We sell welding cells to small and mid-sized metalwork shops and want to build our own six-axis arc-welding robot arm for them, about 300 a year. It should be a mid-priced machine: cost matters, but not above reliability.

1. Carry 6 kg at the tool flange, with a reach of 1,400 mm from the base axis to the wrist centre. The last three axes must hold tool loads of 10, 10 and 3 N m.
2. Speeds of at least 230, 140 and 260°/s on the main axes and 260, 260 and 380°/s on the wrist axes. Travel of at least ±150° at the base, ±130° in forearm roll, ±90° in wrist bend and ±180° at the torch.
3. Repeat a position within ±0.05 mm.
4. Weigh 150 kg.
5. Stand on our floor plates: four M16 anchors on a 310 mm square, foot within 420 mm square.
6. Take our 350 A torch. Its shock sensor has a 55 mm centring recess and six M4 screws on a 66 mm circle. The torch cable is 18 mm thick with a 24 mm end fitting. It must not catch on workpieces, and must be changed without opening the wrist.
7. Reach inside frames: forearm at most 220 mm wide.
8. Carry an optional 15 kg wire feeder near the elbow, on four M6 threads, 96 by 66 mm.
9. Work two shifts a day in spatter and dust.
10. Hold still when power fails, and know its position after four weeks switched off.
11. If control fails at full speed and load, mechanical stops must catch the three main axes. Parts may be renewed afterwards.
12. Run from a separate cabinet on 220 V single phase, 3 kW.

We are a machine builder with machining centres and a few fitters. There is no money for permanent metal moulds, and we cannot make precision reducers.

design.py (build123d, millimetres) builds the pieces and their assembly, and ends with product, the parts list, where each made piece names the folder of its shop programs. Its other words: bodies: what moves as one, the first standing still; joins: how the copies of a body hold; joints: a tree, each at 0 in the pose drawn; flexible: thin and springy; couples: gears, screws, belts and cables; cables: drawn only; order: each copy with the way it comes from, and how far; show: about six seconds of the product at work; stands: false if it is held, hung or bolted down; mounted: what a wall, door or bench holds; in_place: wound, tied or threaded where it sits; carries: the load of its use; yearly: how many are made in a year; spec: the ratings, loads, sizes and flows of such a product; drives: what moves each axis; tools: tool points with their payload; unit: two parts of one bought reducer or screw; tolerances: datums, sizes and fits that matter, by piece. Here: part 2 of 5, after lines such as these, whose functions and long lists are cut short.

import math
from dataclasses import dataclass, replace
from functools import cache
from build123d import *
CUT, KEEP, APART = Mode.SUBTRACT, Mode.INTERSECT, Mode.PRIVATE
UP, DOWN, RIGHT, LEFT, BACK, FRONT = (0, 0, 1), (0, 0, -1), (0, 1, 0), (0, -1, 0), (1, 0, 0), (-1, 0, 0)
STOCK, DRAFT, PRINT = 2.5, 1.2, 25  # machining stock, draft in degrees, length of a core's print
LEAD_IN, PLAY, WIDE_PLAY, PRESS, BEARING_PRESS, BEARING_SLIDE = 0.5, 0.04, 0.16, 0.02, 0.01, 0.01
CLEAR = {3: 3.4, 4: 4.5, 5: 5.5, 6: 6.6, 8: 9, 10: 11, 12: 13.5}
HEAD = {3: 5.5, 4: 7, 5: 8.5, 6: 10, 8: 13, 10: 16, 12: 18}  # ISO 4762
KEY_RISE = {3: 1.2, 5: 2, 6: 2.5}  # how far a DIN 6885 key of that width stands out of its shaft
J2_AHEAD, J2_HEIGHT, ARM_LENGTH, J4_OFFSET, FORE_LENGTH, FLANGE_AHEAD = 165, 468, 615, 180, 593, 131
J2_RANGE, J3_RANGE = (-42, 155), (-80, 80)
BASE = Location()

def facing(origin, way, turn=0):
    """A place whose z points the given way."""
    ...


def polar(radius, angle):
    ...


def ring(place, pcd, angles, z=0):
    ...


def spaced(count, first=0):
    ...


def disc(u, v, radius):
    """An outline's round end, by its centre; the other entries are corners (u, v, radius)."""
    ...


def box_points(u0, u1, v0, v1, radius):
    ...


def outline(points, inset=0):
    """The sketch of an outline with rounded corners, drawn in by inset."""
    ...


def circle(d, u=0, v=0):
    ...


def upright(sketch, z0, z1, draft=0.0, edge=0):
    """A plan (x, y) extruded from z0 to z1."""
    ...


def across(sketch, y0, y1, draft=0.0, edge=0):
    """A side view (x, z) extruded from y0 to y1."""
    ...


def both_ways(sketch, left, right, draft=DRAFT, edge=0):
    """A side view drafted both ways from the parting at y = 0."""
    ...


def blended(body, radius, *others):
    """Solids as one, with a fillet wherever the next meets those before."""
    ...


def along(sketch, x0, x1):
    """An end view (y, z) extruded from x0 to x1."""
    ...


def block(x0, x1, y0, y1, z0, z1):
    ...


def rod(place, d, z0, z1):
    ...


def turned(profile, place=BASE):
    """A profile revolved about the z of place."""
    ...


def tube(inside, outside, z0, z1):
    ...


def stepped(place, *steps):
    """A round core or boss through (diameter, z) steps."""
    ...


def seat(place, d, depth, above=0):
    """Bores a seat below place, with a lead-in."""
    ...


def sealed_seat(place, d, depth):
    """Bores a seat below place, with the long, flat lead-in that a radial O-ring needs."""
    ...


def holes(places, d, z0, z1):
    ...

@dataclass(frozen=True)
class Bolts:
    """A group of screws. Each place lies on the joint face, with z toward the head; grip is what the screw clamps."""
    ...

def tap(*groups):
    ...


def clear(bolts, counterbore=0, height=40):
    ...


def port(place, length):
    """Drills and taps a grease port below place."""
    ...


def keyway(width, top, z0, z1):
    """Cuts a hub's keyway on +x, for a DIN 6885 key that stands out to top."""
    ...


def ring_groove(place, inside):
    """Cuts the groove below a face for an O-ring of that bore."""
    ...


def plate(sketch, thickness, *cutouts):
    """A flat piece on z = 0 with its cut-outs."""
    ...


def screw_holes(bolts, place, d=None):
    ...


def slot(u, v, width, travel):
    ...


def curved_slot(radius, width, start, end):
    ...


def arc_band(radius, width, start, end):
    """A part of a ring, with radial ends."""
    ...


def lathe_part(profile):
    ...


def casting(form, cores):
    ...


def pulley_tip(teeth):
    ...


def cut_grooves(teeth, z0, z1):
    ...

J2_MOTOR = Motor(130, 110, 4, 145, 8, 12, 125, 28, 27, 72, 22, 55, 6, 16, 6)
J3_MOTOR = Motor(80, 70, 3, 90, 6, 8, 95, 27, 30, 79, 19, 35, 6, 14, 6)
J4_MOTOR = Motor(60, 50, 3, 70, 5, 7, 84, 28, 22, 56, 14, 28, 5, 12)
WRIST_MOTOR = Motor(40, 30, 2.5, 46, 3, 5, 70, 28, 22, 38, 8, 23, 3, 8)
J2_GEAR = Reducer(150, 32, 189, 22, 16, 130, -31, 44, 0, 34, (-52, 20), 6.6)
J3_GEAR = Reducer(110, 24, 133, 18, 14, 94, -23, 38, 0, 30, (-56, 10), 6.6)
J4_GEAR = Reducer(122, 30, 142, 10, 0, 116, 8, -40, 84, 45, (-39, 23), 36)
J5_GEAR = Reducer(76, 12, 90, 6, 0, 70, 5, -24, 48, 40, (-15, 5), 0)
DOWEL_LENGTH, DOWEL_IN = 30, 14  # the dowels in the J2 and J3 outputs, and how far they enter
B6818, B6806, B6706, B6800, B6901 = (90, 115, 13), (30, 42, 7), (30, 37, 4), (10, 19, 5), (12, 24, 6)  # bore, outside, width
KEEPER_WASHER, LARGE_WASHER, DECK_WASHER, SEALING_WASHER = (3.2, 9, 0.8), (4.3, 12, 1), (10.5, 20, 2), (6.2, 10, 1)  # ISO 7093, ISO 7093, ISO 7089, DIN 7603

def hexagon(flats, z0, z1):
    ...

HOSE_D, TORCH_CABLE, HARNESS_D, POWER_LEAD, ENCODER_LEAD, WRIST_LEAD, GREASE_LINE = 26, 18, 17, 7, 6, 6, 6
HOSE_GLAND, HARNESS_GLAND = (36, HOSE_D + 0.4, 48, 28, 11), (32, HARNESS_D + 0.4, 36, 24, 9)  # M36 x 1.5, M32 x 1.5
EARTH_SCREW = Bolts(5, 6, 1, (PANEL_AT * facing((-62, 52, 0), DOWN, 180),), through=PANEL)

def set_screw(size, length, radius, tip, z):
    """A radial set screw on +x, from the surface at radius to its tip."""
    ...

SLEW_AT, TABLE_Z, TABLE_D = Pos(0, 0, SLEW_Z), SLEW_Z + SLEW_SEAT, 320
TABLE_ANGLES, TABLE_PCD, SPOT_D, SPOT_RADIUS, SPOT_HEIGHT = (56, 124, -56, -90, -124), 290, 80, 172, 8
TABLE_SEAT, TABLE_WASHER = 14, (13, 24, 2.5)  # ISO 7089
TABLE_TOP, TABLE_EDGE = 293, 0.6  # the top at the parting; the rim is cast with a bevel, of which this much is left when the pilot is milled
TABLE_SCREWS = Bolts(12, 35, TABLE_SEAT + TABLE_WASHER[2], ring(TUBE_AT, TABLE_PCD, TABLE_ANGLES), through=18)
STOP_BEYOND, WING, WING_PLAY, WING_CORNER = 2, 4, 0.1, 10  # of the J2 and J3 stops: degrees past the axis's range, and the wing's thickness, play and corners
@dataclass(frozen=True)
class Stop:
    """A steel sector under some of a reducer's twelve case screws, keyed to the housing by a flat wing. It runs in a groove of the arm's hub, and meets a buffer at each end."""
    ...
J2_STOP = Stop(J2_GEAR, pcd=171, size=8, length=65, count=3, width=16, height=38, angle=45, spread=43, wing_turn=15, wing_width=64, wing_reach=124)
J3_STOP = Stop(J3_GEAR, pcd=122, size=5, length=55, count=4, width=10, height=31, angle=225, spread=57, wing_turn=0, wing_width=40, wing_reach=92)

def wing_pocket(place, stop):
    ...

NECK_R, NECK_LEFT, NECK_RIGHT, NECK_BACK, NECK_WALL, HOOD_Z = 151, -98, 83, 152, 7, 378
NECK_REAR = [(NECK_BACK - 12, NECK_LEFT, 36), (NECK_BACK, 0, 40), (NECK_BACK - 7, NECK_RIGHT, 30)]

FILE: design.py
NECK_FLARE = [(322, NECK_R), (338, 154), (354, 164), (370, 181), (384, 200)]  # height, radius
SHOULDER_R, SHOULDER_LEFT, SHOULDER_RIGHT, SHOULDER_DRAFT = 103, -100, 86, 3.6
SHOULDER = [disc(-J2_AHEAD, J2_HEIGHT, SHOULDER_R), (-178, 364, 30), (-122, 326, 18), (-90, 326, 18), (SHOULDER_R - J2_AHEAD, 358, 22)]
J2_SEAT, J2_WALL, J2_MOTOR_SEAT = 60, 16, 166
J2_AT, J2_MOTOR_AT = facing((-J2_AHEAD, J2_SEAT, J2_HEIGHT), RIGHT), facing((-J2_AHEAD, 0, J2_HEIGHT), RIGHT)
GLAND_FACE, GLAND_HOLE = 100, 50
GLAND_PLATE_AT, HARNESS_OUT_AT = facing((5, GLAND_FACE, 333), RIGHT), facing((76, GLAND_FACE, 338), RIGHT)
GLAND_BOSS = [(-39, 284, 3), (98, 284, 3), disc(76, 338, 23), disc(5, 333, 44)]
J2_CASE_SCREWS, J2_STOP_SCREWS = J2_STOP.case_bolts(J2_AT, 35), J2_STOP.bolts(J2_AT)
J2_MOTOR_SCREWS = J2_MOTOR.bolts(J2_MOTOR_AT, 25)
J2_SEAT_AT = J2_MOTOR_AT * Rot(180, 0, 0)
TABLE_EARTH = Bolts(5, 8, EARTH_SCREW.grip, (facing((-J2_AHEAD, 0, J2_HEIGHT - 74), LEFT, 180),))
J2_INLET_AT, J2_INLET = J2_MOTOR_AT * facing((SHOULDER_R - 0.6, 0, J2_WALL + 5), BACK), 42  # under the hood
# two M10 threads for DIN 580 eyebolts, either side of the folded robot's centre of mass: one on the shoulder, blanked, and one under the hood
SHOULDER_EYE = Bolts(10, 16, -16, (Pos(-J2_AHEAD, 45, J2_HEIGHT + SHOULDER_R - 1.1),), "ISO4026", through=16)
REAR_EYE = Bolts(10, 17, 0, (Pos(132, -7, HOOD_Z),), through=14)
CLIP_SCREW = Bolts(5, 10, 1.5, (facing((-95, -STOCK, 373), LEFT),))
CLIP_WAYS = {"power": (Vector(0, -17, 6), 9), "encoder": (Vector(0, -17, 14.5), 7)}
CAP_ANGLES = (72, 180, 250)
CAP_SCREWS = Bolts(5, 25, 16, ring(facing((-J2_AHEAD, SHOULDER_LEFT, J2_HEIGHT), LEFT), 179, CAP_ANGLES))
HOOD_FRONT_SCREWS = Bolts(6, 110, 100, tuple(Pos(-8, y, HOOD_Z) for y in (NECK_LEFT + 9, NECK_RIGHT - 9)), through=14)
HOOD_BACK_SCREWS = Bolts(6, 30, 20, tuple(Pos(126, y, HOOD_Z) for y in (NECK_LEFT + 20, NECK_RIGHT - 15)))
GLAND_PLATE_SCREWS = Bolts(4, 12, 3.5, ring(GLAND_PLATE_AT, 68, spaced(4, 45)))
J1_MARK, J1_MARK_AT = (NECK_R, 84, 22), Pos(0, 0, 307.5) * Rot(0, 0, 180)
J2_MARK_AT = facing((-J2_AHEAD - 109, 74, J2_HEIGHT), FRONT) * Rot(0, -2, 0) * Rot(0, 0, 90)
J2_PAD = J2_MARK_AT * upright(outline(box_points(-20, 20, -11, 36, 5)), -12, 0)


def neck_plan(radius, inset=0):
    with BuildSketch() as plan:
        Circle(radius - inset)
        add(outline(box_points(-250, 0, NECK_LEFT + inset, NECK_RIGHT - inset, 0)), mode=KEEP)
        fillet(plan.vertices().filter_by(lambda v: v.X < -1), 30 - inset)
        add(outline([(-10, NECK_LEFT + inset, 0), *((x - inset, y - math.copysign(inset, y) * bool(y), r - inset) for x, y, r in NECK_REAR), (-10, NECK_RIGHT - inset, 0)]))
    return plan.face()


@cache
def turntable_form():
    with BuildPart() as part:
        table = rod(BASE, TABLE_D + 2 * STOCK, TABLE_Z - STOCK, 298) & both_ways(outline(box_points(-200, 200, 250, TABLE_TOP, 5)), -170, 170)
        add(blended(table, 3, upright(neck_plan(NECK_R), 280, NECK_FLARE[0][0])))
        bevelled = table.solid().chamfer(STOCK + TABLE_EDGE, None, table.edges().filter_by(GeomType.ELLIPSE))
        add(table - bevelled - upright(arc_band(TABLE_D / 2, 40, -TABLE_ANGLES[0], TABLE_ANGLES[0]), TABLE_Z, 298), mode=CUT)  # not at the back, where the neck's corners reach the rim
        loft([Pos(0, 0, z) * neck_plan(radius) for z, radius in NECK_FLARE])
        add(across(outline(SHOULDER), 0, SHOULDER_LEFT - STOCK, SHOULDER_DRAFT))
        add(across(outline(SHOULDER), 0, SHOULDER_RIGHT + STOCK, DRAFT))
        add(across(outline(GLAND_BOSS), NECK_RIGHT - 2, GLAND_FACE + STOCK, DRAFT))
        add([across(outline(box_points(x - 6, x + 6, 282, HOOD_Z - 2, 4)), NECK_LEFT + 2, -120, 3) for x in (-24, 24)])
        add(across(outline(box_points(-69, -57, 282, 352, 4)), NECK_RIGHT - 2, SHOULDER_RIGHT, 3))
        add(J2_PAD)
    return part.part


@cache
def turntable_cores():
    with BuildPart() as room:
        add(across(outline(SHOULDER, 8), -STOCK, SHOULDER_LEFT - 35, SHOULDER_DRAFT - 0.4))
        holes(CAP_SCREWS.places, 13, -110, STOCK)
        add(upright(neck_plan(NECK_R, NECK_WALL), TABLE_Z - 10, HOOD_Z - 14))
        add(rod(BASE, TABLE_D + 30, TABLE_Z - 35, TABLE_Z - STOCK))
        add(upright(outline(box_points(-48, 116, NECK_LEFT + 17, NECK_RIGHT - 17, 14)), HOOD_Z - 20, HOOD_Z + 1))
        add(block(SHOULDER_R - J2_AHEAD + 1, NECK_BACK + 15, NECK_LEFT - 10, NECK_RIGHT + 10, HOOD_Z, HOOD_Z + 35))
        add(rod(GLAND_PLATE_AT, GLAND_HOLE, -40, 30))
        rough = 2 * STOCK
        add(stepped(J2_MOTOR_AT, (J2_MOTOR.pilot - rough, -10), (J2_MOTOR.pilot - rough, J2_WALL), (128, J2_WALL), (128, J2_SEAT - 34 + STOCK), (J2_GEAR.pilot - rough, J2_SEAT - 34 + STOCK),
                    (J2_GEAR.pilot - rough, J2_SEAT + STOCK), (J2_GEAR.flange + 3 - rough, J2_SEAT + STOCK), (J2_GEAR.flange + 3 - rough, SHOULDER_RIGHT + 35)))
    return [room.part]


def make_turntable():
    with BuildPart() as part:
        add(casting(turntable_form(), turntable_cores()))
        add([block(-200, 200, -200, 200, 250, TABLE_Z), turned(tube(TABLE_D - WIDE_PLAY, 340, TABLE_Z - 1, 295))], mode=CUT)
        holes(ring(Pos(0, 0, TABLE_Z + TABLE_SEAT), 2 * SPOT_RADIUS, TABLE_ANGLES), SPOT_D, 0, SPOT_HEIGHT)
        clear(TABLE_SCREWS)
        add([across(outline(SHOULDER, -12), y, y + math.copysign(5, y)) for y in (SHOULDER_LEFT, SHOULDER_RIGHT)], mode=CUT)
        add(across(outline(box_points(-45, 105, 292, 385, 5)), GLAND_FACE, GLAND_FACE + 5), mode=CUT)
        seat(J2_AT * Pos(0, 0, SHOULDER_RIGHT - J2_SEAT), J2_GEAR.flange + 3, SHOULDER_RIGHT - J2_SEAT)
        sealed_seat(J2_AT, J2_GEAR.pilot, 34)
        wing_pocket(J2_AT, J2_STOP)
        holes([J2_MOTOR_AT], J2_MOTOR_SEAT, -STOCK - 1, 0)
        holes([J2_MOTOR_AT], J2_MOTOR.pilot, -1, J2_WALL + 1)
        ring_groove(J2_SEAT_AT, J2_MOTOR.pilot)
        holes([HARNESS_OUT_AT], HARNESS_GLAND[0], -30, 1)
        port(J2_INLET_AT, J2_INLET)
        tap(J2_CASE_SCREWS, J2_STOP_SCREWS, J2_MOTOR_SCREWS, TABLE_EARTH, CLIP_SCREW, CAP_SCREWS, HOOD_FRONT_SCREWS, HOOD_BACK_SCREWS, GLAND_PLATE_SCREWS, SHOULDER_EYE, REAR_EYE)
    return part.part


def make_lead_clip():
    """A lined P-clip round the J2 motor's two leads, which run along x."""
    loop = outline([disc(at.Y, at.Z, d / 2) for at, d in CLIP_WAYS.values()], -CLIP_SCREW.grip)
    with BuildPart() as part:
        add([upright(outline(box_points(-6, 6, -17, 6, 3)), 0, CLIP_SCREW.grip), along(loop, -6, 6)])
        for at, d in CLIP_WAYS.values():
            holes([facing(at, BACK)], d, -6, 6)
        holes([BASE], CLEAR[5], 0, CLIP_SCREW.grip)
    return part.part


GLAND_PLATE = [(HOSE_GLAND[0], -3), (GLAND_HOLE - 2, -3, LEAD_IN), (GLAND_HOLE - 2, 0), (80, 0), (80, 8, LEAD_IN), (HOSE_GLAND[0], 8)]


def make_gland_plate():
    with BuildPart() as part:
        add(turned(GLAND_PLATE))
        clear(GLAND_PLATE_SCREWS.seen_from(GLAND_PLATE_AT), 8)
    return part.part


CAP_BEVEL, CAP_END, CAP_WALL, CAP_INSET = -157, -190, 4.5, 6.5


def cap_shell(wall):
    """The outside of the motor cap, or with wall the room in it."""
    rim, inset = SHOULDER_LEFT + STOCK + PRINT * bool(wall), CAP_INSET + wall
    sections = [(rim, inset), (CAP_BEVEL + wall * 0.4, inset + 2), (CAP_END + wall, inset + 29 - wall * 0.6)]
    shell = Solid.make_loft([Pos(0, y, 0) * (Plane.XZ * outline(SHOULDER, i).outer_wire()) for y, i in sections], ruled=True)
    return shell.fillet(8 - wall, shell.edges().filter_by(Plane.XZ).group_by(Axis.Y)[1])


def screw_grooves(bolts, radius, outward):
    """Cast grooves over the screws' heads, each open toward its angle."""
    groove = upright(outline([disc(0, 0, radius), disc(30, 0, radius + 8)]), bolts.grip + 2, bolts.grip + 110, -DRAFT)
    return [p * Rot(0, 0, angle) * groove for p, angle in zip(bolts.places, outward)]


def screw_bosses(bolts, d, height):
    return [stepped(p, (d, -STOCK), (d + height / 22, height)) for p in bolts.places]


@cache
def cap_form():
    return casting(cap_shell(0), [screw_grooves(CAP_SCREWS, 5.8, CAP_ANGLES)])


@cache
def cap_core():
    return casting(cap_shell(CAP_WALL), [screw_bosses(CAP_SCREWS, 21, 90)])


def make_motor_cap():
    with BuildPart() as part:
        add(casting(cap_form(), [cap_core()]))
        add(block(-300, 0, SHOULDER_LEFT, 0, 300, 600), mode=CUT)
        clear(CAP_SCREWS, 10)
    return part.part


HOOD_WALL, HOOD_FRONT = 4.5, SHOULDER_R - J2_AHEAD + 3
HOOD_PLAN = [(HOOD_FRONT, NECK_LEFT, 14), *NECK_REAR, (HOOD_FRONT, NECK_RIGHT, 14)]
HOOD_SIDE = [(-80, 330, 0), (170, 330, 0), (170, 405, 0), (80, 473, 500), (-26, 538, 34), (-80, 494, 0)]


def hood_shell(wall):
    with BuildPart() as part:
        add(upright(outline(HOOD_PLAN, 1.4 * wall), HOOD_Z - STOCK - PRINT * bool(wall), 560, DRAFT * (not wall)))
        add(across(outline(HOOD_SIDE, wall), -120, 120), mode=KEEP)
        sides = part.faces().filter_by(lambda f: abs(f.normal_at().Z) < 0.1).edges()
        fillet([e for e in part.faces().filter_by(lambda f: f.normal_at().Z > 0.1).edges() if e in sides], 10 - wall)
    return part.part


@cache
def hood_form():
    return casting(hood_shell(0), [screw_grooves(HOOD_FRONT_SCREWS, 6.3, (-90, 90)), screw_grooves(HOOD_BACK_SCREWS, 6.3, (-45, 45))])


@cache
def hood_core():
    return casting(hood_shell(HOOD_WALL), [screw_bosses(HOOD_FRONT_SCREWS, 19, 170), screw_bosses(HOOD_BACK_SCREWS, 23, 100)])


def make_hood():
    with BuildPart() as part:
        add(casting(hood_form(), [hood_core()]))
        add(block(-100, 200, -120, 120, 300, HOOD_Z), mode=CUT)
        clear(HOOD_FRONT_SCREWS, 11)
        clear(HOOD_BACK_SCREWS, 11)
    return part.part


# ================================================================ lower arm
ARM_ENDS, ARM_WAIST, ARM_PARTING, ARM_WALL, HUB_FACE, SADDLE_FACE = (102, 79), (-382, -345), 156, 8, 88, 209
ARM_LEVELS = [  # y, drawn in by, then height and radius of the waist's corner at the belly and at the back
    (86, 3, (62, 300), (30, 880)),
    (118, 1.6, (54, 350), (47, 1250)),
    (140, 0.6, (16, 440), (66, 2200)),
    (ARM_PARTING, 0, (-27, 500), (84, 8000)),
    (178, 0.8, (-24, 490), (84, 8000)),
    (197, 2.5, (-16, 400), (85, 8500)),
    (212, 5, (-4, 300), (86, 9000)),
]
ARM_PLAN = [(-720, 100, 0), (-590, 100, 200), (-420, 140, 500), (-250, 142, 500), (-70, 100, 200), (130, 100, 0), (130, 188, 0), (-160, 208, 1500), (-390, 208, 900), (-720, 163, 0)]
J3_SEAT = 64
J3_AT, J3_MOTOR_AT = facing((0, J3_SEAT, 0), RIGHT), facing((0, 0, 0), RIGHT, 180)
ARM_J2_AT, ARM_J3_AT = facing((0, J2_SEAT, 0), RIGHT), facing((-ARM_LENGTH, J3_SEAT, 0), RIGHT)
WASHER = 3


def in_threes(step):
    return [group + k * step for group in spaced(3, 90) for k in (-1, 0, 1)]

@dataclass(frozen=True)
class Hub:
    """One end of the lower arm, on a reducer's output."""

    at: Location
    stop: Stop
    turns: tuple  # how far the reducer's case turns each way, seen from the arm
    d: float
    recess: float
    floor: float
    pcd: float
    step: float
    size: int
    length: int
    o_ring: float
    window: list
    buffer: tuple  # width, height, and the angle from its screw to its face

    @property
    def gear(self):
        return self.stop.gear

    @property
    def face(self):
        return self.at.position.Y + self.gear.output_face

    @property
    def lug_top(self):
        """The level at which the metal between the groove's ends clears the case screws' heads."""
        return self.at.position.Y + self.gear.flange_height + self.stop.size + 2

    @property
    def groove_floor(self):
        return self.at.position.Y + self.gear.flange_height + self.stop.height + 1

    @property
    def groove(self):
        """Radius, width and the angles of its ends."""
        reach = self.stop.spread + STOP_BEYOND + self.buffer[2]
        return self.stop.pcd / 2, self.recess - self.stop.pcd, self.stop.angle + min(self.turns) - reach, self.stop.angle + max(self.turns) + reach

    @property
    def buffers_at(self):
        """The same block lies in each end of the groove, one of them turned over."""
        start, end = self.groove[2:]
        return [self.level(self.groove_floor - self.buffer[1]) * Rot(0, 0, start), self.level(self.groove_floor) * Rot(0, 0, end) * Rot(180, 0, 0)]

    @property
    def buffer_screws(self):
        places = [p * Rot(180, 0, 0) for p in ring(self.level(self.groove_floor), self.stop.pcd, self.groove[2:])]
        return Bolts(4, self.buffer[1] + 10, self.buffer[1], tuple(places), through=self.floor + STOCK - self.groove_floor)

    @property
    def dowel(self):
        return self.level(self.face) * Rot(0, 0, 30) * Pos(self.pcd / 2, 0)

    @property
    def bolts(self):
        return self.gear.output_bolts(self.at, self.size, self.length, self.floor - self.face + WASHER, self.pcd, in_threes(self.step))

    @property
    def vent(self):
        return Bolts(6, 12, SEALING_WASHER[2], (self.level(self.floor),), through=self.floor - self.face)

    @property
    def washer_width(self):
        return HEAD[self.size] + 5

    def level(self, y, way=RIGHT):
        return facing((self.at.position.X, y, 0), way)


# The buffers are crush blocks of acetal, good for 390 J on J2 and 190 J on J3 within 10 degrees; a run-on at full speed and load brings about 350 and 170 J, and they are then renewed.
# A drive that pushes at its peak leaves them whole, at 68 and 50 N/mm2
J2_HUB = Hub(ARM_J2_AT, J2_STOP, tuple(-a for a in J2_RANGE), 199, 189, 132, 96, 30, 12, 50, 72, [disc(0, 0, 79), disc(-64, 44, 30), disc(-66, 6, 28)], (13, 25, 21))
J3_HUB = Hub(ARM_J3_AT, J3_STOP, tuple(a - 90 for a in J3_RANGE), 151, 136, 126, 70, 33, 8, 40, 52, [disc(-ARM_LENGTH, 0, 56), disc(-540, 22, 30)], (10, 20, 24))
HUBS = (J2_HUB, J3_HUB)
SADDLE_X, SADDLE_Z, SADDLE_PITCH, SADDLE_SHEET, SADDLE_BOSS = (-140, -465), 28, 54, 1.5, 22
SADDLES_AT = [facing((x, SADDLE_FACE, SADDLE_Z), RIGHT, 90) for x in SADDLE_X]
SADDLE_SCREWS = Bolts(6, 12, SADDLE_SHEET, tuple(p * Pos(s * SADDLE_PITCH / 2, 0) for p in SADDLES_AT for s in (1, -1)))
SPARE_SCREWS = Bolts(5, 8, 0, tuple(facing((x, y, SADDLE_Z + s * 29), RIGHT) for x, y in ((-109, 206), (-503, 194)) for s in (1, -1)), through=12)
ARM_MARKS_AT = [J2_HUB.level(99) * Rot(0, 0, 90) * facing((105, 0, 0), BACK) * Rot(2, 0, 0),
                J3_HUB.level(99) * Rot(0, 0, 90) * facing((81, 0, 0), BACK) * Rot(2, 0, 0)]
ARM_PADS = [p * upright(outline(box_points(-14, 14, -10, 26, 4)), -10, 0) for p in ARM_MARKS_AT]


def arm_body(wall=0):
    """The side outlines lofted across the arm and trimmed to its plan; with wall, the room inside."""
    sections = []
    for y, inset, belly, back in ARM_LEVELS:
        side = [disc(0, 0, ARM_ENDS[0]), (ARM_WAIST[1], *back), disc(-ARM_LENGTH, 0, ARM_ENDS[1]), (ARM_WAIST[0], *belly)]
        inward = 0.7 * wall * ((y < ARM_PARTING) - (y > ARM_PARTING))
        sections.append(Pos(0, y + inward, 0) * (Plane.XZ * outline(side, inset + wall).outer_wire()))
    with BuildPart() as part:
        add([Solid.make_loft(sections[:4]), Solid.make_loft(sections[3:])])
        add(upright(outline(ARM_PLAN, wall), -120, 120), mode=KEEP)
        flanks = part.faces().filter_by(lambda f: abs(f.normal_at().Z) < 1e-4 and abs(f.normal_at().Y) > 0.6)
        fillet((part.faces() - flanks).edges().filter_by(lambda e: e in flanks.edges()).sort_by(Axis.X), 4 if wall else 8)
    return part.part


@cache
def arm_form():
    with BuildPart() as part:
        add(arm_body())
        add([stepped(h.level(0), (h.d - 2, HUB_FACE - STOCK), (h.d, 128)) for h in HUBS])
        add([stepped(p, (27, -18), (20, STOCK)) for p in SADDLE_SCREWS.places])
        add([stepped(p, (18, -6), (13, STOCK)) for p in SPARE_SCREWS.places])
        add(ARM_PADS)
    return part.part


@cache
def arm_cores():
    with BuildPart() as room:
        add(arm_body(ARM_WALL))
        add([across(outline(h.window), ARM_PARTING - 8, 235) for h in HUBS])
        add([rod(h.level(0), h.d + 6, HUB_FACE, h.floor + STOCK) for h in HUBS], mode=CUT)
        add([stepped(p, (14, -SADDLE_BOSS), (20, 0)) for p in SADDLE_SCREWS.places], mode=CUT)
    return [room.part]


def hub_dish(h):
    """The cast recess of a hub, on the reducer's side, with the stop's lug standing in it."""
    radius, width, start, end = h.groove
    dish = stepped(h.level(0), (h.recess - 4, HUB_FACE - 5), (h.recess - 6, h.face - 4 - STOCK), (h.gear.output - 4, h.face - 4 - STOCK), (h.gear.output - 6, h.face - STOCK),
                   (h.pcd * 0.72, h.face - STOCK), (h.pcd * 0.62, h.face + 5))
    return dish - h.level(0) * upright(curved_slot(radius, width + STOCK, end, start + 360), h.face - 4, h.lug_top - STOCK, 3)


@cache
def arm_dishes():
    return [hub_dish(h) for h in HUBS]


def make_lower_arm():
    with BuildPart() as part:
        add(casting(arm_form(), [*arm_cores(), arm_dishes()]))
        for h in HUBS:
            holes([h.level(HUB_FACE)], h.d + 30, -5, 0)
            seat(h.level(HUB_FACE, LEFT), h.recess, h.lug_top - HUB_FACE)
            holes([h.level(0)], h.gear.pilot + 6, h.lug_top, h.face - 4)
            add(h.level(0) * upright(curved_slot(*h.groove), h.lug_top, h.groove_floor), mode=CUT)
            seat(h.level(h.face - 4, LEFT), h.gear.output + PLAY, 4)
            holes([h.level(h.floor)], h.pcd + h.washer_width + 12, 0, 5)
            ring_groove(h.level(h.face, LEFT), h.o_ring)
            holes([h.dowel], h.size - PRESS, 0, DOWEL_LENGTH - DOWEL_IN + 1)
            clear(h.bolts)
            tap(h.vent, h.buffer_screws)
        holes(SADDLE_SCREWS.places, 30, 0, 5)
        holes(SPARE_SCREWS.places, 16, 0, 5)
        tap(SADDLE_SCREWS, SPARE_SCREWS)
    return part.part


def make_stop_buffer(hub):
    """Narrower than its groove, so that it has room to swell; its round back bears on the groove's end."""
    (radius, groove, _, _), (width, height, angle) = hub.groove, hub.buffer
    return plate(arc_band(radius, width, -angle, angle) & curved_slot(radius, groove - WIDE_PLAY, 0, angle), height, circle(CLEAR[4], radius))


def make_curved_washer(hub):
    return plate(curved_slot(hub.pcd / 2, hub.washer_width, -hub.step, hub.step), WASHER, *(circle(CLEAR[hub.size], *polar(hub.pcd / 2, k * hub.step)) for k in (-1, 0, 1)))


LINER = 22
SADDLE_ARCH = [(-LINER / 2, SADDLE_SHEET, 0), (LINER / 2, SADDLE_SHEET, 0), *((s * LINER / 2, SADDLE_SHEET + LINER, LINER / 2 - 0.1) for s in (1, -1))]
HARNESS_Y = SADDLE_FACE + SADDLE_SHEET + LINER / 2


def make_saddle():
    with BuildPart() as part:
        add(upright(slot(0, 0, 18, SADDLE_PITCH), 0, SADDLE_SHEET))
        add(across(outline(SADDLE_ARCH, -SADDLE_SHEET), -9, 9))
        add(across(outline(SADDLE_ARCH), -10, 10), mode=CUT)
        holes([Pos(s * SADDLE_PITCH / 2, 0) for s in (1, -1)], CLEAR[6], 0, SADDLE_SHEET)
    return part.part


def make_saddle_liner():
    with BuildPart() as part:
        add(across(outline(SADDLE_ARCH), -9, 9))
        holes([facing((0, 0, HARNESS_Y - SADDLE_FACE), RIGHT)], HARNESS_D, -9, 9)
    return part.part


# ================================================================ elbow, J3 and J4
ELBOW_HUB, ELBOW_FACE, J3_WALL = 152, 86, 16
BARREL_D, BARREL_FRONT, BARREL_BACK, BARREL_RING, BARREL_RIM = 160, -232, -41, 168, 168
BARREL_AT = facing((0, 0, J4_OFFSET), BACK)
J4_SEAT, J4_ROOM, J4_POCKET = -85, 144, 146
J4_RIB, J4_RIB_BORE = (-187, -181), 124  # parts the wrist leads' room from the J4 stop's
J4_AT = BARREL_AT * Pos(0, 0, J4_SEAT)
CASE_FRONT, CASE_FLOOR, CASE_END, J4_MOTOR_Y, J4_MOTOR_Z = -81, -70, -172, -116, 192
CASE = [(0, 243, 0), (-150, 239, 8), (CASE_END, 217, 8), (CASE_END, 167, 8), (-150, 145, 8), (0, 141, 0)]
CASE_POCKET = box_points(-152, -50, J4_MOTOR_Z - 42, J4_MOTOR_Z + 42, 10)
CASE_WINDOW = box_points(J4_MOTOR_Y - 33, J4_MOTOR_Y + 33, J4_MOTOR_Z - 31.5, J4_MOTOR_Z + 31.5, 7)
J4_MOTOR_AT, J4_PLATE = facing((CASE_FLOOR, J4_MOTOR_Y, J4_MOTOR_Z), BACK), 8
J4_PLATE_HALF = 34.5  # the plate shuts the case's window wherever it stands in its slots
WEB = [(-46, 26, 8), (-46, 170, 8), (-178, 170, 8), (-178, 68, 12), (-132, 26, 12)]
WEB_LEFT, WEB_RIGHT = -49, 55
GUSSET = [disc(0, 0, ELBOW_HUB / 2 - 1.5), (-60, 130, 5), (-229, 130, 5), (-229, 97, 5)]
GUSSET_WINDOW = [(-217, 99, 2), (-180, 66, 2), (-180, 99, 2)]
SHELF, SHELF_SIDES = [(-55, 62, 4), (70, 71, 4), (70, 83, 4), (-55, 83, 4)], (-42, 57)
FEEDER_X, FEEDER_TOP, FEEDER_PITCH = (-62, -128), 272, 96
JUNCTION = [(-199, 247, 9), (-199, 106, 16), (-176, 76, 16), (-132, 71, 16), (-103, 84, 16), (-85, 127, 16), (-100, 249, 9)]
JUNCTION_END, JUNCTION_WALL = 208, 4
CABLE_PLATE_AT, CABLE_PLATE = facing((-92, -52, 71), LEFT), box_points(-44, 44, -37, 37, 4)
GROMMETS, GROMMET_HOLE, LEAD_PITCH = [Pos(10, 17) * Rot(0, 0, 34), Pos(23, -9) * Rot(0, 0, -90)], 20, 8
J3_MOTOR_SEAT, J3_SEAT_AT = box_points(-42, 42, -42, 42, 10), J3_MOTOR_AT * Rot(180, 0, 0)
LID_AT, LID, LID_HOLE = facing((BARREL_BACK, 0, 0), BACK), 5, 28
COUPLING_AT, COUPLING_LENGTH = BARREL_AT * Pos(0, 0, BARREL_BACK + LID), 39
LANE_PITCH, LANE_WALL = 8.5, 1.5  # each wrist lead has a lane of its own round the J4 shaft
LEAD_GROMMET, LEAD_LANES, LEAD_BOSS, LEAD_WAY = (36, 10), [(k - 1.5) * LANE_PITCH for k in range(4)], 46, 36
LEAD_GROMMET_AT = facing((-157, 82, 215), RIGHT)
J3_INLET_AT, J3_INLET = facing((ELBOW_HUB / 2 - 0.6, 25, 0), BACK), 24
J4_BEARING_AT, J4_BEARING_SEAT, J4_SEAL = BARREL_AT * Pos(0, 0, -222), B6818[1] + 0.1, (90, 115, 9)

J3_CASE_SCREWS, J3_STOP_SCREWS = J3_STOP.case_bolts(J3_AT, 30), J3_STOP.bolts(J3_AT)
J3_MOTOR_SCREWS = J3_MOTOR.bolts(J3_MOTOR_AT, 16)
J4_CASE_SCREWS = J4_GEAR.case_bolts(J4_AT, 5, 20, 132, spaced(10))
J4_MOTOR_SCREWS = J4_MOTOR.bolts(J4_MOTOR_AT, 14, through=J4_PLATE)
J4_PLATE_SCREWS = Bolts(4, 16, J4_PLATE, tuple(J4_MOTOR_AT * Pos(u, v) for u in (-18, 18) for v in (-36.5, 36.5)), through=CASE_FLOOR - CASE_FRONT + 1)
TENSION_SCREW = Bolts(4, 30, J4_MOTOR_Y - J4_PLATE_HALF - CASE_END, (facing((CASE_FLOOR + J4_PLATE / 2, J4_MOTOR_Y - J4_PLATE_HALF, J4_MOTOR_Z - 14), LEFT),))
CASE_HOLE = Bolts(5, 8, 0, (facing((CASE_FLOOR + J4_PLATE / 2, CASE_END, J4_MOTOR_Z + 10), LEFT),))
COUPLING_SCREWS = Bolts(4, 8, 4, ring(COUPLING_AT, 48, spaced(3, 90)), through=LID)
LID_SCREWS = Bolts(4, 12, LID, ring(BARREL_AT * Pos(0, 0, BARREL_BACK), 157, (0, 60, 120, 240, 300)) + tuple(LID_AT * Pos(-162, J4_MOTOR_Z + v) for v in (-20, 20)))
JUNCTION_SCREWS = Bolts(5, 75, 65, tuple(facing((x, ELBOW_FACE, z), RIGHT) for x, z in ((-190, 238), (-192, 170), (-156, 81), (-108, 240))))
TERMINAL_SCREWS = Bolts(4, 12, 4, tuple(facing((-128, ELBOW_FACE, z), RIGHT) for z in (135, 225)))
ELBOW_EARTH = Bolts(5, 8, EARTH_SCREW.grip, (facing((-112, ELBOW_FACE, 112), RIGHT),))
CABLE_PLATE_SCREWS = Bolts(4, 10, 2, tuple(CABLE_PLATE_AT * Pos(u, v) for u in (-38, 38) for v in (-31, 31)), "ISO7380")
FEEDER_HOLES = Bolts(6, 8, 0, tuple(Pos(x, s * FEEDER_PITCH / 2, FEEDER_TOP) for x in FEEDER_X for s in (1, -1)))
SHELF_HOLES = Bolts(6, 12, 0, tuple(Pos(58, y, 83) for y in (-22, 34)), through=13)
HARNESS_IN_AT = facing((-94, 184, 105.5), BACK) * Rot(22.7, 0, 0)
BOX_LEAN, BLANK_SPOT, BLANK_SUNK, BLANK_BOSS = 7, 10, 2, (15, 6)  # the rear wall's lean; the blanking screws' spot faces, and the bosses behind them
FEEDER_SOCKET, FEEDER_SOCKETS_AT = (16, 1.5, 8), [facing((x, y, 205), BACK) * Rot(-BOX_LEAN, 0, 0) for x, y in ((-94.3, 130), (-95, 168))]  # M16 x 1.5
BOX_BLANKS = Bolts(5, 6, 0, tuple(facing((x, y, 228), BACK) * Rot(-BOX_LEAN, 0, 0) * Pos(0, 0, -BLANK_SUNK) for x, y in ((-96.8, 110), (-97.6, 146))), through=BLANK_BOSS[1])  # threads for cable clips
J4_MARK_TURN = 104
J4_MARK, J4_MARK_AT = (BARREL_D / 2, 92, 20), BARREL_AT * Pos(0, 0, -205.5) * Rot(0, 0, J4_MARK_TURN)
BARREL_MARK_AT, BARREL_PAD = facing((-224, ELBOW_FACE, J4_OFFSET), RIGHT, 90), box_points(BARREL_FRONT - STOCK, -214, J4_OFFSET - 14, J4_OFFSET + 14, 1)
J3_MARK_AT = facing((-81, 73, 0), FRONT) * Rot(0, -2, 0) * Rot(0, 0, 90)
J3_STOP_BOSS = Rot(0, J3_STOP.angle, 0) * across(outline(box_points(60, J3_STOP.wing_reach + 8, -30, 30, 10)), 0, ELBOW_FACE + STOCK, DRAFT)  # round the stop's wing
J3_PAD = J3_MARK_AT * upright(outline(box_points(-14, 14, -11, 22, 4)), -10, 0)


@cache
def elbow_form():
    with BuildPart() as part:
        barrel = stepped(BARREL_AT, (BARREL_RING, BARREL_FRONT - STOCK), (BARREL_RING, -221), (BARREL_D, -216), (BARREL_D, -88), (BARREL_RIM, -84), (BARREL_RIM, BARREL_BACK + STOCK))
        bar = upright(outline([disc(0, -FEEDER_PITCH / 2, 8), disc(0, 0, 13), disc(0, FEEDER_PITCH / 2, 8), disc(0, 0, 13)]), 240, 290)
        bar &= both_ways(outline(box_points(-30, 30, 257, FEEDER_TOP + STOCK + 1.5, 3)), -70, 70)
        add(blended(barrel, 3, both_ways(outline(WEB), WEB_LEFT, WEB_RIGHT, edge=5), *(Pos(x, 0) * bar for x in FEEDER_X)))
        case = along(outline(CASE), CASE_FRONT - 5, BARREL_BACK + STOCK)
        add(case - Pos(CASE_FRONT, J4_MOTOR_Y, 0) * Rot(0, 0, DRAFT) * block(-20, 0, -100, 150, 0, 300))
        add(stepped(J3_MOTOR_AT, (ELBOW_HUB - 5, -STOCK), (ELBOW_HUB, 0), (ELBOW_HUB - 3.6, ELBOW_FACE + STOCK)))
        add(both_ways(outline(GUSSET), -STOCK, 22))
        add(both_ways(outline(SHELF), *SHELF_SIDES))
        add(across(outline(JUNCTION, -2), 0, ELBOW_FACE + STOCK, DRAFT))
        add(CABLE_PLATE_AT * upright(outline(CABLE_PLATE, -1), -8, STOCK, DRAFT))
        add(stepped(facing((0, 3 - BARREL_D / 2, J4_OFFSET), BACK), (13, BARREL_FRONT - STOCK), (13, -195, 3)))  # a rib on the left, ahead of the J4 motor
        add([J3_PAD, J3_STOP_BOSS, across(outline(BARREL_PAD), BARREL_D / 2 - 4, ELBOW_FACE + STOCK)])
    return part.part


@cache
def elbow_cores():
    rough = 2 * STOCK
    with BuildPart() as room:
        add(across(outline(JUNCTION, 13), 8, ELBOW_FACE + 30))
        add(across(outline(WEB, 8), WEB_LEFT + 8, WEB_RIGHT - 8))
        add([rod(BARREL_AT, BARREL_D - 1, -230, -40), rod(J3_MOTOR_AT, ELBOW_HUB - 4, -STOCK, 90)], mode=CUT)
        holes(TERMINAL_SCREWS.places + ELBOW_EARTH.places, 14, -60, STOCK)
        holes(JUNCTION_SCREWS.places, 15, -80, STOCK)
        holes([LEAD_GROMMET_AT], LEAD_BOSS, -LEAD_WAY - 4, STOCK)
        add(CABLE_PLATE_AT * upright(outline([(-31, -25, 6), (33, -25, 6), (33, 27, 6), (-31, 27, 6)]), -16, 25))
        add(rod(LEAD_GROMMET_AT, LEAD_GROMMET[0] - rough, -LEAD_WAY - 4, 5))
        add(stepped(BARREL_AT, (BARREL_RING + 16, BARREL_FRONT - 30), (BARREL_RING + 16, BARREL_FRONT - STOCK), (B6818[1] - rough, BARREL_FRONT - STOCK), (B6818[1] - rough, -209 - STOCK), (106, -209 - STOCK), (106, -203),
                    (J4_ROOM, -199), (J4_ROOM, J4_RIB[0]), (J4_RIB_BORE, J4_RIB[0]), (J4_RIB_BORE, J4_RIB[1]), (J4_ROOM, J4_RIB[1]),
                    (J4_ROOM, -126), (J4_GEAR.pilot - rough, -118), (J4_GEAR.pilot - rough, J4_SEAT + STOCK), (J4_POCKET - rough, J4_SEAT + STOCK), (J4_POCKET - rough, BARREL_BACK + 10)))
        add(along(outline(box_points(-9, 9, J4_OFFSET - 80, J4_OFFSET - 49.5, 2)), -205, -188), mode=CUT)  # the J4 stop
        add(along(outline(CASE_POCKET, STOCK), CASE_FLOOR + STOCK, BARREL_BACK + 10))
        add(block(BARREL_BACK + STOCK, BARREL_BACK + 45, CASE_END - 5, 90, 92, 268))
    hub = stepped(J3_MOTOR_AT, (J3_MOTOR.pilot - rough, -30), (J3_MOTOR.pilot - rough, J3_WALL), (J3_GEAR.pilot + 2, J3_WALL), (J3_GEAR.pilot + 2, 34), (J3_GEAR.pilot - rough, 38),
                  (J3_GEAR.pilot - rough, J3_SEAT + STOCK), (J3_GEAR.flange + 3 - rough, J3_SEAT + STOCK), (J3_GEAR.flange + 3 - rough, ELBOW_FACE + 30))
    return [room.part, hub, across(outline(GUSSET_WINDOW), -20, 23)]


def make_elbow_housing():
    with BuildPart() as part:
        add(casting(elbow_form(), elbow_cores()))
        add([block(-250, 100, ELBOW_FACE, 100, -100, 300), block(-250, BARREL_FRONT, -100, 100, 50, 300),
             rod(BARREL_AT, BARREL_RIM + 6, BARREL_BACK, -30), block(BARREL_BACK, -30, -200, -50, 135, 250),
             block(-150, -40, -70, 70, FEEDER_TOP, 290)], mode=CUT)
        seat(J3_AT * Pos(0, 0, ELBOW_FACE - J3_SEAT), J3_GEAR.flange + 3, ELBOW_FACE - J3_SEAT)
        sealed_seat(J3_AT, J3_GEAR.pilot, J3_SEAT - 34)
        wing_pocket(J3_AT, J3_STOP)
        add(across(outline(J3_MOTOR_SEAT), -STOCK - 1, 0), mode=CUT)
        holes([J3_SEAT_AT], J3_MOTOR.pilot, -J3_WALL - 1, 0)
        ring_groove(J3_SEAT_AT, J3_MOTOR.pilot)
        add(CABLE_PLATE_AT * upright(outline(CABLE_PLATE, -3), 0, STOCK + 1), mode=CUT)
        holes([BARREL_AT], J4_POCKET, J4_SEAT, BARREL_BACK)
        seat(J4_AT, J4_GEAR.pilot, 37)
        seat(facing((BARREL_FRONT, 0, J4_OFFSET), FRONT), J4_BEARING_SEAT, 23)
        add([along(outline(CASE_POCKET), CASE_FLOOR, BARREL_BACK), along(outline(CASE_WINDOW), CASE_FRONT - 4, CASE_FLOOR)], mode=CUT)
        holes([LEAD_GROMMET_AT], LEAD_BOSS + 2, 0, 5)
        seat(LEAD_GROMMET_AT, LEAD_GROMMET[0], LEAD_WAY)
        port(J3_INLET_AT, J3_INLET)
        clear(TENSION_SCREW)
        tap(J3_CASE_SCREWS, J3_STOP_SCREWS, CASE_HOLE, J3_MOTOR_SCREWS, J4_CASE_SCREWS, J4_PLATE_SCREWS, LID_SCREWS, JUNCTION_SCREWS, TERMINAL_SCREWS, ELBOW_EARTH, CABLE_PLATE_SCREWS, FEEDER_HOLES, SHELF_HOLES)
    return part.part


def make_belt_lid():
    with BuildSketch() as shape:
        add([circle(BARREL_RIM, 0, J4_OFFSET), outline(CASE)])
        fillet(shape.vertices().filter_by(lambda v: -90 < v.X < -40), 10)
    with BuildPart() as part:
        add(plate(shape.face(), LID, circle(LID_HOLE, 0, J4_OFFSET), *screw_holes(LID_SCREWS, LID_AT)))
        tap(COUPLING_SCREWS.seen_from(LID_AT))
    return part.part


def make_torch_coupling():
    """The torch cable's rear fitting, in an insulating flange; the supply hose, or a feeder's outlet, plugs into its socket."""
    with BuildPart() as part:
        add(stepped(BASE, (LID_HOLE - 4, -COUPLING_LENGTH, 1), (LID_HOLE - 4, -LID), (LID_HOLE - 0.5, -LID), (LID_HOLE - 0.5, 0), (58, 0), (58, COUPLING_SCREWS.grip, LEAD_IN),
                    (38, COUPLING_SCREWS.grip), (38, 12, 1)))
        holes([BASE], HOSE_D + 2, 0.5, 12)
        holes([BASE], 10, -COUPLING_LENGTH, 1)
        clear(COUPLING_SCREWS.seen_from(COUPLING_AT))
    return part.part


def make_feeder_socket():
    d, _, length = FEEDER_SOCKET
    with BuildPart() as part:
        add([hexagon(19, 0, 3), stepped(BASE, (d, -length), (d, 3), (14, 3), (14, 12, 1))])
        holes([BASE], 10, 5, 12)
    return part.part


def make_lead_grommet():
    d, length = LEAD_GROMMET
    with BuildPart() as part:
        add(stepped(BASE, (d + 2.4, -length, 1.5), (d + 2.4, 0, 1.5)))
        holes([Pos(u, 0) for u in LEAD_LANES], WRIST_LEAD, -length, 0)
    return part.part


def make_cable_plate():
    return plate(outline(CABLE_PLATE), CABLE_PLATE_SCREWS.grip, *(p * circle(GROMMET_HOLE) for p in GROMMETS), *screw_holes(CABLE_PLATE_SCREWS, CABLE_PLATE_AT))


def make_grommet():
    d, sheet = GROMMET_HOLE, CABLE_PLATE_SCREWS.grip
    with BuildPart() as part:
        add(turned([(0, -1), (d + 0.8, -1), (d + 0.8, 0), (d, 0), (d, sheet), (d + 5, sheet), (d + 5, sheet + 2.5, 1), (0, sheet + 2.5)]))
        holes([Pos(LEAD_PITCH / 2, 0)], POWER_LEAD, -1, sheet + 2.5)
        holes([Pos(-LEAD_PITCH / 2, 0)], ENCODER_LEAD, -1, sheet + 2.5)
    return part.part


@cache
def junction_form():
    return casting(across(outline(JUNCTION, -1), ELBOW_FACE - STOCK, JUNCTION_END, DRAFT, 3), [screw_grooves(JUNCTION_SCREWS, 5.5, (-135, 180, 96, -42))])


@cache
def junction_core():
    room = across(outline(JUNCTION, JUNCTION_WALL - 1), ELBOW_FACE - STOCK - PRINT, JUNCTION_END - JUNCTION_WALL, 1, 2)
    return casting(room, [screw_bosses(JUNCTION_SCREWS, 18, 125), [rod(p, BLANK_BOSS[0], -BLANK_BOSS[1], 0) for p in BOX_BLANKS.places]])


def make_junction_box():
    with BuildPart() as part:
        add(casting(junction_form(), [junction_core()]))
        add(block(-250, 0, 0, ELBOW_FACE, 0, 300), mode=CUT)
        clear(JUNCTION_SCREWS, 9.5, 70)
        holes([HARNESS_IN_AT], HARNESS_GLAND[0], -12, 5)
        holes(FEEDER_SOCKETS_AT, FEEDER_SOCKET[0], -8, 2)
        holes(BOX_BLANKS.places, BLANK_SPOT, 0, BLANK_SUNK + 1)
        tap(BOX_BLANKS)
    return part.part


TERMINAL_AT = facing((-128, ELBOW_FACE, 180), RIGHT)


def make_terminal_block():
    with BuildPart() as part:
        add(upright(outline(box_points(-9, 9, -51, 51, 2)), 0, TERMINAL_SCREWS.grip))
        add([block(-13, 13, v - 8.5, v + 8.5, 2, 30) for v in (-28.5, -9.5, 9.5, 28.5)])
        clear(TERMINAL_SCREWS.seen_from(TERMINAL_AT))
    return part.part


# inside the barrel
J4_OUTPUT_AT, J4_SHAFT_AT = facing((J4_SEAT, 0, 0), BACK), facing((J4_SEAT + J4_GEAR.output_face, 0, 0), FRONT, -90)
J4_SHAFT_LENGTH, J4_WAIST, J4_GUARD, J4_HEAD, J4_LAND = 113, 42, (58, 61), 94, 66  # the wrist leads lie round the waist, between flange and guard
J4_SLEEVE, J4_SLEEVE_ENDS = (28, 32), (BARREL_BACK - 2, -253)
LEAD_TURNS = (-33, -11, 11, 33)  # where the four leads pass the guard, from the top
LEAD_HOLES = ring(BASE, 50, LEAD_TURNS, J4_LAND)
J4_STOP = Bolts(8, 8, 0, (J4_SHAFT_AT * facing((46, 0, 70), BACK),))
J4_JOURNAL = B6818[0] + BEARING_PRESS
J4_SHAFT = [(J4_GEAR.spigot, 0, LEAD_IN), (J4_GEAR.output, 0, LEAD_IN), (J4_GEAR.output, 8), (J4_WAIST, 8), (J4_WAIST, J4_GUARD[0]), (J4_GEAR.output, J4_GUARD[0]),
            (J4_GEAR.output, J4_GUARD[1], LEAD_IN), (J4_HEAD, J4_GUARD[1]), (J4_HEAD, 84), (J4_JOURNAL, 84), (J4_JOURNAL, J4_SHAFT_LENGTH, 1), (58, J4_SHAFT_LENGTH, 1),
            (58, J4_LAND), (J4_SLEEVE[1] + 0.3, J4_LAND, LEAD_IN), (J4_SLEEVE[1] + 0.3, 2.5, LEAD_IN), (J4_GEAR.spigot, 2.5)]
TIE_AT, TIE = J4_SHAFT_AT * Pos(0, 0, J4_GUARD[0] - 5), (1.2, 4.8)
J4_OUTPUT_PCD = 105
J4_OUTPUT_SCREWS = Bolts(5, 16, 8, ring(J4_SHAFT_AT, J4_OUTPUT_PCD, spaced(8, 22.5)))
J4_TEETH, J4_BELT, J4_PULLEY_AT = (30, 54), 12, J4_AT * Pos(0, 0, J4_GEAR.input_ends[1])
J4_PULLEY = [(J4_GEAR.input + PLAY, -2, 0.3), (pulley_tip(J4_TEETH[1]) + 5, -2), (pulley_tip(J4_TEETH[1]) + 5, 3.5), (pulley_tip(J4_TEETH[1]), 3.5), (pulley_tip(J4_TEETH[1]), 18),
             (48, 18, LEAD_IN), (48, 14), (J4_GEAR.bore - 1, 14), (J4_GEAR.bore - 1, 0), (J4_GEAR.input + PLAY, 0)]
J4_PULLEY_SCREWS = Bolts(3, 20, 14, ring(J4_PULLEY_AT, 40.5, spaced(6)))
KEY_HOLES = [p * Pos(0, 0, J4_GUARD[1]) for p in J4_OUTPUT_SCREWS.seen_from(J4_SHAFT_AT).places]  # in the guard, for the driver


def make_j4_shaft():
    with BuildPart() as part:
        add(turned(J4_SHAFT))
        holes(LEAD_HOLES, WRIST_LEAD + 1.5, J4_GUARD[0] - J4_LAND, 0)
        holes(KEY_HOLES, 9, J4_GUARD[0] - J4_GUARD[1], 0)
        clear(J4_OUTPUT_SCREWS.seen_from(J4_SHAFT_AT))
        holes(J4_STOP.seen_from(J4_SHAFT_AT).places, 14, 0, 5)
        tap(ROOT_SCREWS.seen_from(J4_SHAFT_AT), J4_STOP.seen_from(J4_SHAFT_AT))
    return part.part


def make_j4_sleeve():
    return lathe_part(tube(*J4_SLEEVE, 0, J4_SLEEVE_ENDS[0] - J4_SLEEVE_ENDS[1]))


# The leads wind between a spool on the shaft and a liner in the barrel, whose fins meet and keep each in its lane, off the raw casting and off the screws' heads.
SPOOL_AT, LINER_AT = J4_SHAFT_AT * facing((0, 0, J4_GUARD[0]), DOWN, -90), BARREL_AT * Pos(0, 0, LEAD_GROMMET_AT.position.X)
SPOOL_DRUM, SPOOL_FINS, SPOOL_COLLAR, SPOOL_MOUTH, SPOOL_RAMP, SPOOL_WAY = 60, 120, 52, 67.5, 225, (-10, 135)  # diameters, and angles from the right toward the top
FIN_LEVELS, SPOOL_LANES = [(k - 2) * LANE_PITCH - LANE_WALL / 2 for k in range(5)], LEAD_GROMMET_AT.position.X - SPOOL_AT.position.X
LINER_WALL, LINER_WIDTH, LINER_SPRING, LINER_SLIT = 1.6, 40, 0.3, 6

def make_lead_spool():
    """It goes onto the waist from the side. Each lead runs down a ramp, under a bar that takes its pull, and along the waist to the guard."""
    front, back = SPOOL_LANES + FIN_LEVELS[0], SPOOL_LANES + FIN_LEVELS[-1] + LANE_WALL
    bore, head = J4_WAIST + 0.2, J4_OUTPUT_PCD / 2
    ramp = circle(SPOOL_COLLAR, *polar((SPOOL_DRUM - SPOOL_COLLAR) / 2, SPOOL_RAMP))
    with BuildPart() as part:
        add([rod(BASE, SPOOL_DRUM, front, back), rod(BASE, SPOOL_COLLAR, 0.2, front)])
        add(upright(arc_band(SPOOL_DRUM / 2, 20, SPOOL_RAMP, 360) - ramp, front, back), mode=CUT)
        add([rod(Pos(0, 0, SPOOL_LANES + z), SPOOL_FINS, 0, LANE_WALL) for z in FIN_LEVELS])
        add(upright(arc_band(SPOOL_DRUM / 2 - 6, 14, *SPOOL_WAY), 0, back - LANE_WALL), mode=CUT)
        add(upright(curved_slot(SPOOL_DRUM / 2 + 2.5, 2.5, SPOOL_WAY[0], 18), front, back))
        add([Rot(0, 0, SPOOL_MOUTH) * block(-head - 5, -head + 3, s * (HEAD[5] / 2 + 0.3), s * (HEAD[5] / 2 + 3.3), back, back + 5) for s in (1, -1)])  # a fork, driven by a screw's head
        add(Rot(0, 0, SPOOL_MOUTH) * upright(outline([disc(0, 0, bore / 2), disc(SPOOL_FINS, 0, bore / 2)]), 0, back), mode=CUT)
    return part.part


def make_lead_liner():
    """A slit band that is curled up to go in and springs out against the barrel; its neck stands in the grommet's bore."""
    outside, neck = J4_ROOM + LINER_SPRING, LINER_AT.inverse() * LEAD_GROMMET_AT
    fin = circle(outside - LINER_WALL) - circle(SPOOL_FINS + 4) - arc_band(outside / 2, 40, 0, 60)  # none where the leads come in
    with BuildPart() as part:
        add([upright(fin, z, z + LANE_WALL) for z in FIN_LEVELS])
        add(turned(tube(outside - 2 * LINER_WALL, outside, -LINER_WIDTH / 2, LINER_WIDTH / 2)))
        add([Rot(0, 0, a) * block(0, outside / 2 - LINER_WALL + 0.3, -1, 1, -LINER_WIDTH, LINER_WIDTH) for a in spaced(12)], mode=CUT)  # so that the fins let it curl
        add(rod(neck, LEAD_GROMMET[0] - 0.2, -LEAD_WAY - 4, -LEAD_GROMMET[1] - 1) - rod(BASE, outside - LINER_WALL, -LINER_WIDTH, LINER_WIDTH))
        holes([neck], LEAD_GROMMET[0] - 2.6, -LEAD_WAY - 20, 0)
        add(block(-LINER_SLIT / 2, LINER_SLIT / 2, -outside, 0, -LINER_WIDTH, LINER_WIDTH), mode=CUT)
    return part.part


def make_cable_tie():
    loop = [disc(0, 0, SPOOL_COLLAR / 2), *(disc(p.position.X, p.position.Y, WRIST_LEAD / 2) for p in LEAD_HOLES)]
    return plate(outline(loop, -TIE[0]), TIE[1], outline(loop))  # its head is left out


def make_j4_pulley():
    with BuildPart() as part:
        add(turned(J4_PULLEY))
        cut_grooves(J4_TEETH[1], 3.5, 18)
        clear(J4_PULLEY_SCREWS.seen_from(J4_PULLEY_AT))
    return part.part


END_RECESS = (13, 3.5)  # in a driven pulley, for its end screw and washer


@dataclass(frozen=True)
class Pulley:
    """A small keyed pulley with one flange, at z = 0; its mate has the flange on the other side.

    One on a motor has a hub (diameter, length; negative beyond the flange) with a set screw on the key; a driven one is held to a shoulder by an end screw."""

    teeth: int
    bore: float
    key: float
    width: float
    hub: tuple = ()
    screw: int = 0
    flange: float = 1.8

    @property
    def key_top(self):
        return self.bore / 2 + KEY_RISE[self.key]

    @property
    def profile(self):
        tip, bore = pulley_tip(self.teeth), self.bore + 0.02
        rim = [(tip + 3, 0), (tip + 3, self.flange), (tip, self.flange), (tip, self.width)]
        if not self.hub:
            return [(bore, END_RECESS[1]), END_RECESS, (END_RECESS[0], 0), *rim, (bore, self.width, 0.3)]
        d, length = self.hub
        if length < 0:
            return [(bore, length, 0.3), (d, length, 0.3), (d, 0), *rim, (bore, self.width, 0.3)]
        return [(bore, 0, 0.3), *rim, (d, self.width), (d, self.width + length, 0.3), (bore, self.width + length, 0.3)]

    @property
    def set_screw(self):
        d, length = self.hub
        return set_screw(self.screw, self.screw + 2, d / 2, self.key_top, length / 2 + self.width * (length > 0))


def make_pulley(p):
    with BuildPart() as part:
        add(turned(p.profile))
        cut_grooves(p.teeth, p.flange, p.width)
        keyway(p.key, p.key_top, -10, 30)
        if p.hub:
            tap(p.set_screw)
    return part.part


J4_DRIVER = Pulley(J4_TEETH[0], J4_MOTOR.shaft, J4_MOTOR.key, 16, (30, 7), 4)
J4_DRIVER_AT = J4_MOTOR_AT * Pos(0, 0, 26.5) * Rot(180, 0, 0)
J4_PLATE_PLAN, SLIDE = box_points(-J4_PLATE_HALF, J4_PLATE_HALF, -41.5, 41.5, 10), 3


def make_j4_motor_plate():
    slots = [slot(p.position.X, p.position.Y, CLEAR[4], SLIDE) for p in J4_PLATE_SCREWS.seen_from(J4_MOTOR_AT).places]
    with BuildPart() as part:
        add(plate(outline(J4_PLATE_PLAN), J4_PLATE, circle(J4_MOTOR.pilot), *slots))
        tap(J4_MOTOR_SCREWS.seen_from(J4_MOTOR_AT), TENSION_SCREW.seen_from(J4_MOTOR_AT))
    return part.part


# ================================================================ forearm and J5
FORK_R, FORE_HALF, FORE_FLOOR, FORE_SEAT, FORE_RIM, COVER_FACE = 57, 80, 66, 70, 10, 98
FORE_SIDE = [(-270, 16, 10), (-270, 116, 10), (-425, 116, 440), (-571, 56, 14), disc(-FORE_LENGTH, 0, FORK_R), (-543, -33, 14), (-410, 14, 300)]
ROOT_BACK, ROOT_FACE, ROOT_SEAT, ROOT_BORE, ROOT_END = -234, -238, -252, 56, -276
ROOT_AT, CHANNEL = facing((0, 0, 0), BACK), 90
MOTOR_ROOM_FLOOR = 27  # it dips beside the channel, so that no heavy place is left where keel and side wall meet
KEEL, KEEL_HALF = [(-272, -34, 6), (-272, 40, 6), (-450, 40, 6), (-450, 4, 6)], 64
FORK_GAP = [(-465, -45, 6), (-465, 45, 6), (-487, 45, 6), (-507, 60, 6), (-690, 60, 0), (-690, -60, 0), (-507, -60, 6), (-487, -45, 6)]
J5_AT, CARRIER_AT = facing((-FORE_LENGTH, FORE_SEAT, 0), RIGHT), facing((-FORE_LENGTH, -FORE_SEAT, 0), LEFT)
J5_MOTOR_AT, J6_MOTOR_AT = facing((-388, FORE_SEAT, 74), RIGHT, 180), facing((-334, -FORE_SEAT, 76), LEFT)
WRIST_PLATE = 4
WRIST_PLATE_PLAN = [(45, -17, 5), (45, 17, 5), (22, 22, 5), (-22, 22, 5), (-45, 17, 5), (-45, -17, 5), (-22, -22, 5), (22, -22, 5)]
WRIST_PLATE_SLOTS, MOTOR_WINDOW = [(37, -10), (37, 10), (-37, 0)], box_points(-23, 31, -21.5, 21.5, 4)
ROOT_SCREWS = Bolts(6, 25, ROOT_FACE - ROOT_SEAT, ring(facing((ROOT_FACE, 0, 0), FRONT), 73, spaced(8, 22.5)))
J5_CASE_SCREWS = J5_GEAR.case_bolts(J5_AT, 3, 12, 83, spaced(8, 22.5), through=10)
CARRIER_SCREWS = Bolts(3, 12, 6, ring(CARRIER_AT, 83, spaced(8, 22.5)), through=10)
J5_MOTOR_SCREWS, J6_MOTOR_SCREWS = (WRIST_MOTOR.bolts(p, 8, through=WRIST_PLATE) for p in (J5_MOTOR_AT, J6_MOTOR_AT))
J5_PLATE_SCREWS, J6_PLATE_SCREWS = (Bolts(4, 12, WRIST_PLATE, tuple(p * Pos(*s) for s in WRIST_PLATE_SLOTS), through=12) for p in (J5_MOTOR_AT, J6_MOTOR_AT))
COVER_HOLES = [(-277, 109), (-452, 95.5), (-596, 51.5), (-620.5, -43.5), (-440, 8.5), (-277, 23)]
RIGHT_COVER_SCREWS, LEFT_COVER_SCREWS = (Bolts(4, 16, 8, tuple(facing((x, way[1] * FORE_HALF, z), way) for x, z in COVER_HOLES)) for way in (RIGHT, LEFT))
PULLEY_RELIEF, PULLEY_RELIEF_Y = 54, COVER_FACE - 3  # milled inside each cover, over the driven pulley
TOP_BOSS = box_points(-415, -401, 100, 119, 3)
TOP_HOLES = Bolts(4, 6, 0, tuple(Pos(-408, y, 119) for y in (-14, 14)))
ROOT_FLANGE, ROOT_MARK_AT, ROOT_PAD = 146, facing((-242, FORE_HALF, 0), RIGHT, 90), box_points(-251, ROOT_BACK + STOCK, -14, 14, 1)
ROOT_NOTCH_AT = ROOT_AT * Rot(0, 0, J4_MARK_TURN) * Pos(ROOT_FLANGE / 2, 0, ROOT_BACK)
CHEEK_RECESS, CHEEK_MARK_AT = 92, facing((-FORE_LENGTH - FORK_R + 1, FORE_SEAT, 0), FRONT, 90)
ROOT_SEAL_AT, ROOT_SEAL = facing((ROOT_FACE - 3, 0, 0), FRONT, -90), 8  # it shuts the elbow off from the open channel
ROOT_SEAL_HOLES = ring(BASE, 45, LEAD_TURNS)
ROOF_GROMMET_AT = facing((-296, 0, 42), DOWN, 90)
FORE_TOOLING = [facing((-448, FORE_FLOOR, z), RIGHT) for z in (60, 84)]  # datum holes through both walls, for the mill's fixture
PLUG_WINDOWS = {1: box_points(-330, -284, 52, 98, 8), -1: box_points(-438, -394, 48, 88, 8)}  # under each cover, to the other side's motor sockets


@cache
def forearm_form():
    with BuildPart() as part:
        beam = both_ways(outline(FORE_SIDE, -1.7), -FORE_HALF - STOCK, FORE_HALF + STOCK)
        add(blended(blended(beam, 4, both_ways(outline(KEEL), -KEEL_HALF, KEEL_HALF, edge=4)), 2, both_ways(outline(TOP_BOSS), -23, 23)))
        add(stepped(ROOT_AT, (110, ROOT_END - 2), (122, -268), (122, -248), (ROOT_FLANGE, -244), (ROOT_FLANGE, ROOT_BACK + STOCK)))
        add(across(outline(ROOT_PAD), 55, FORE_HALF + STOCK))
    return part.part
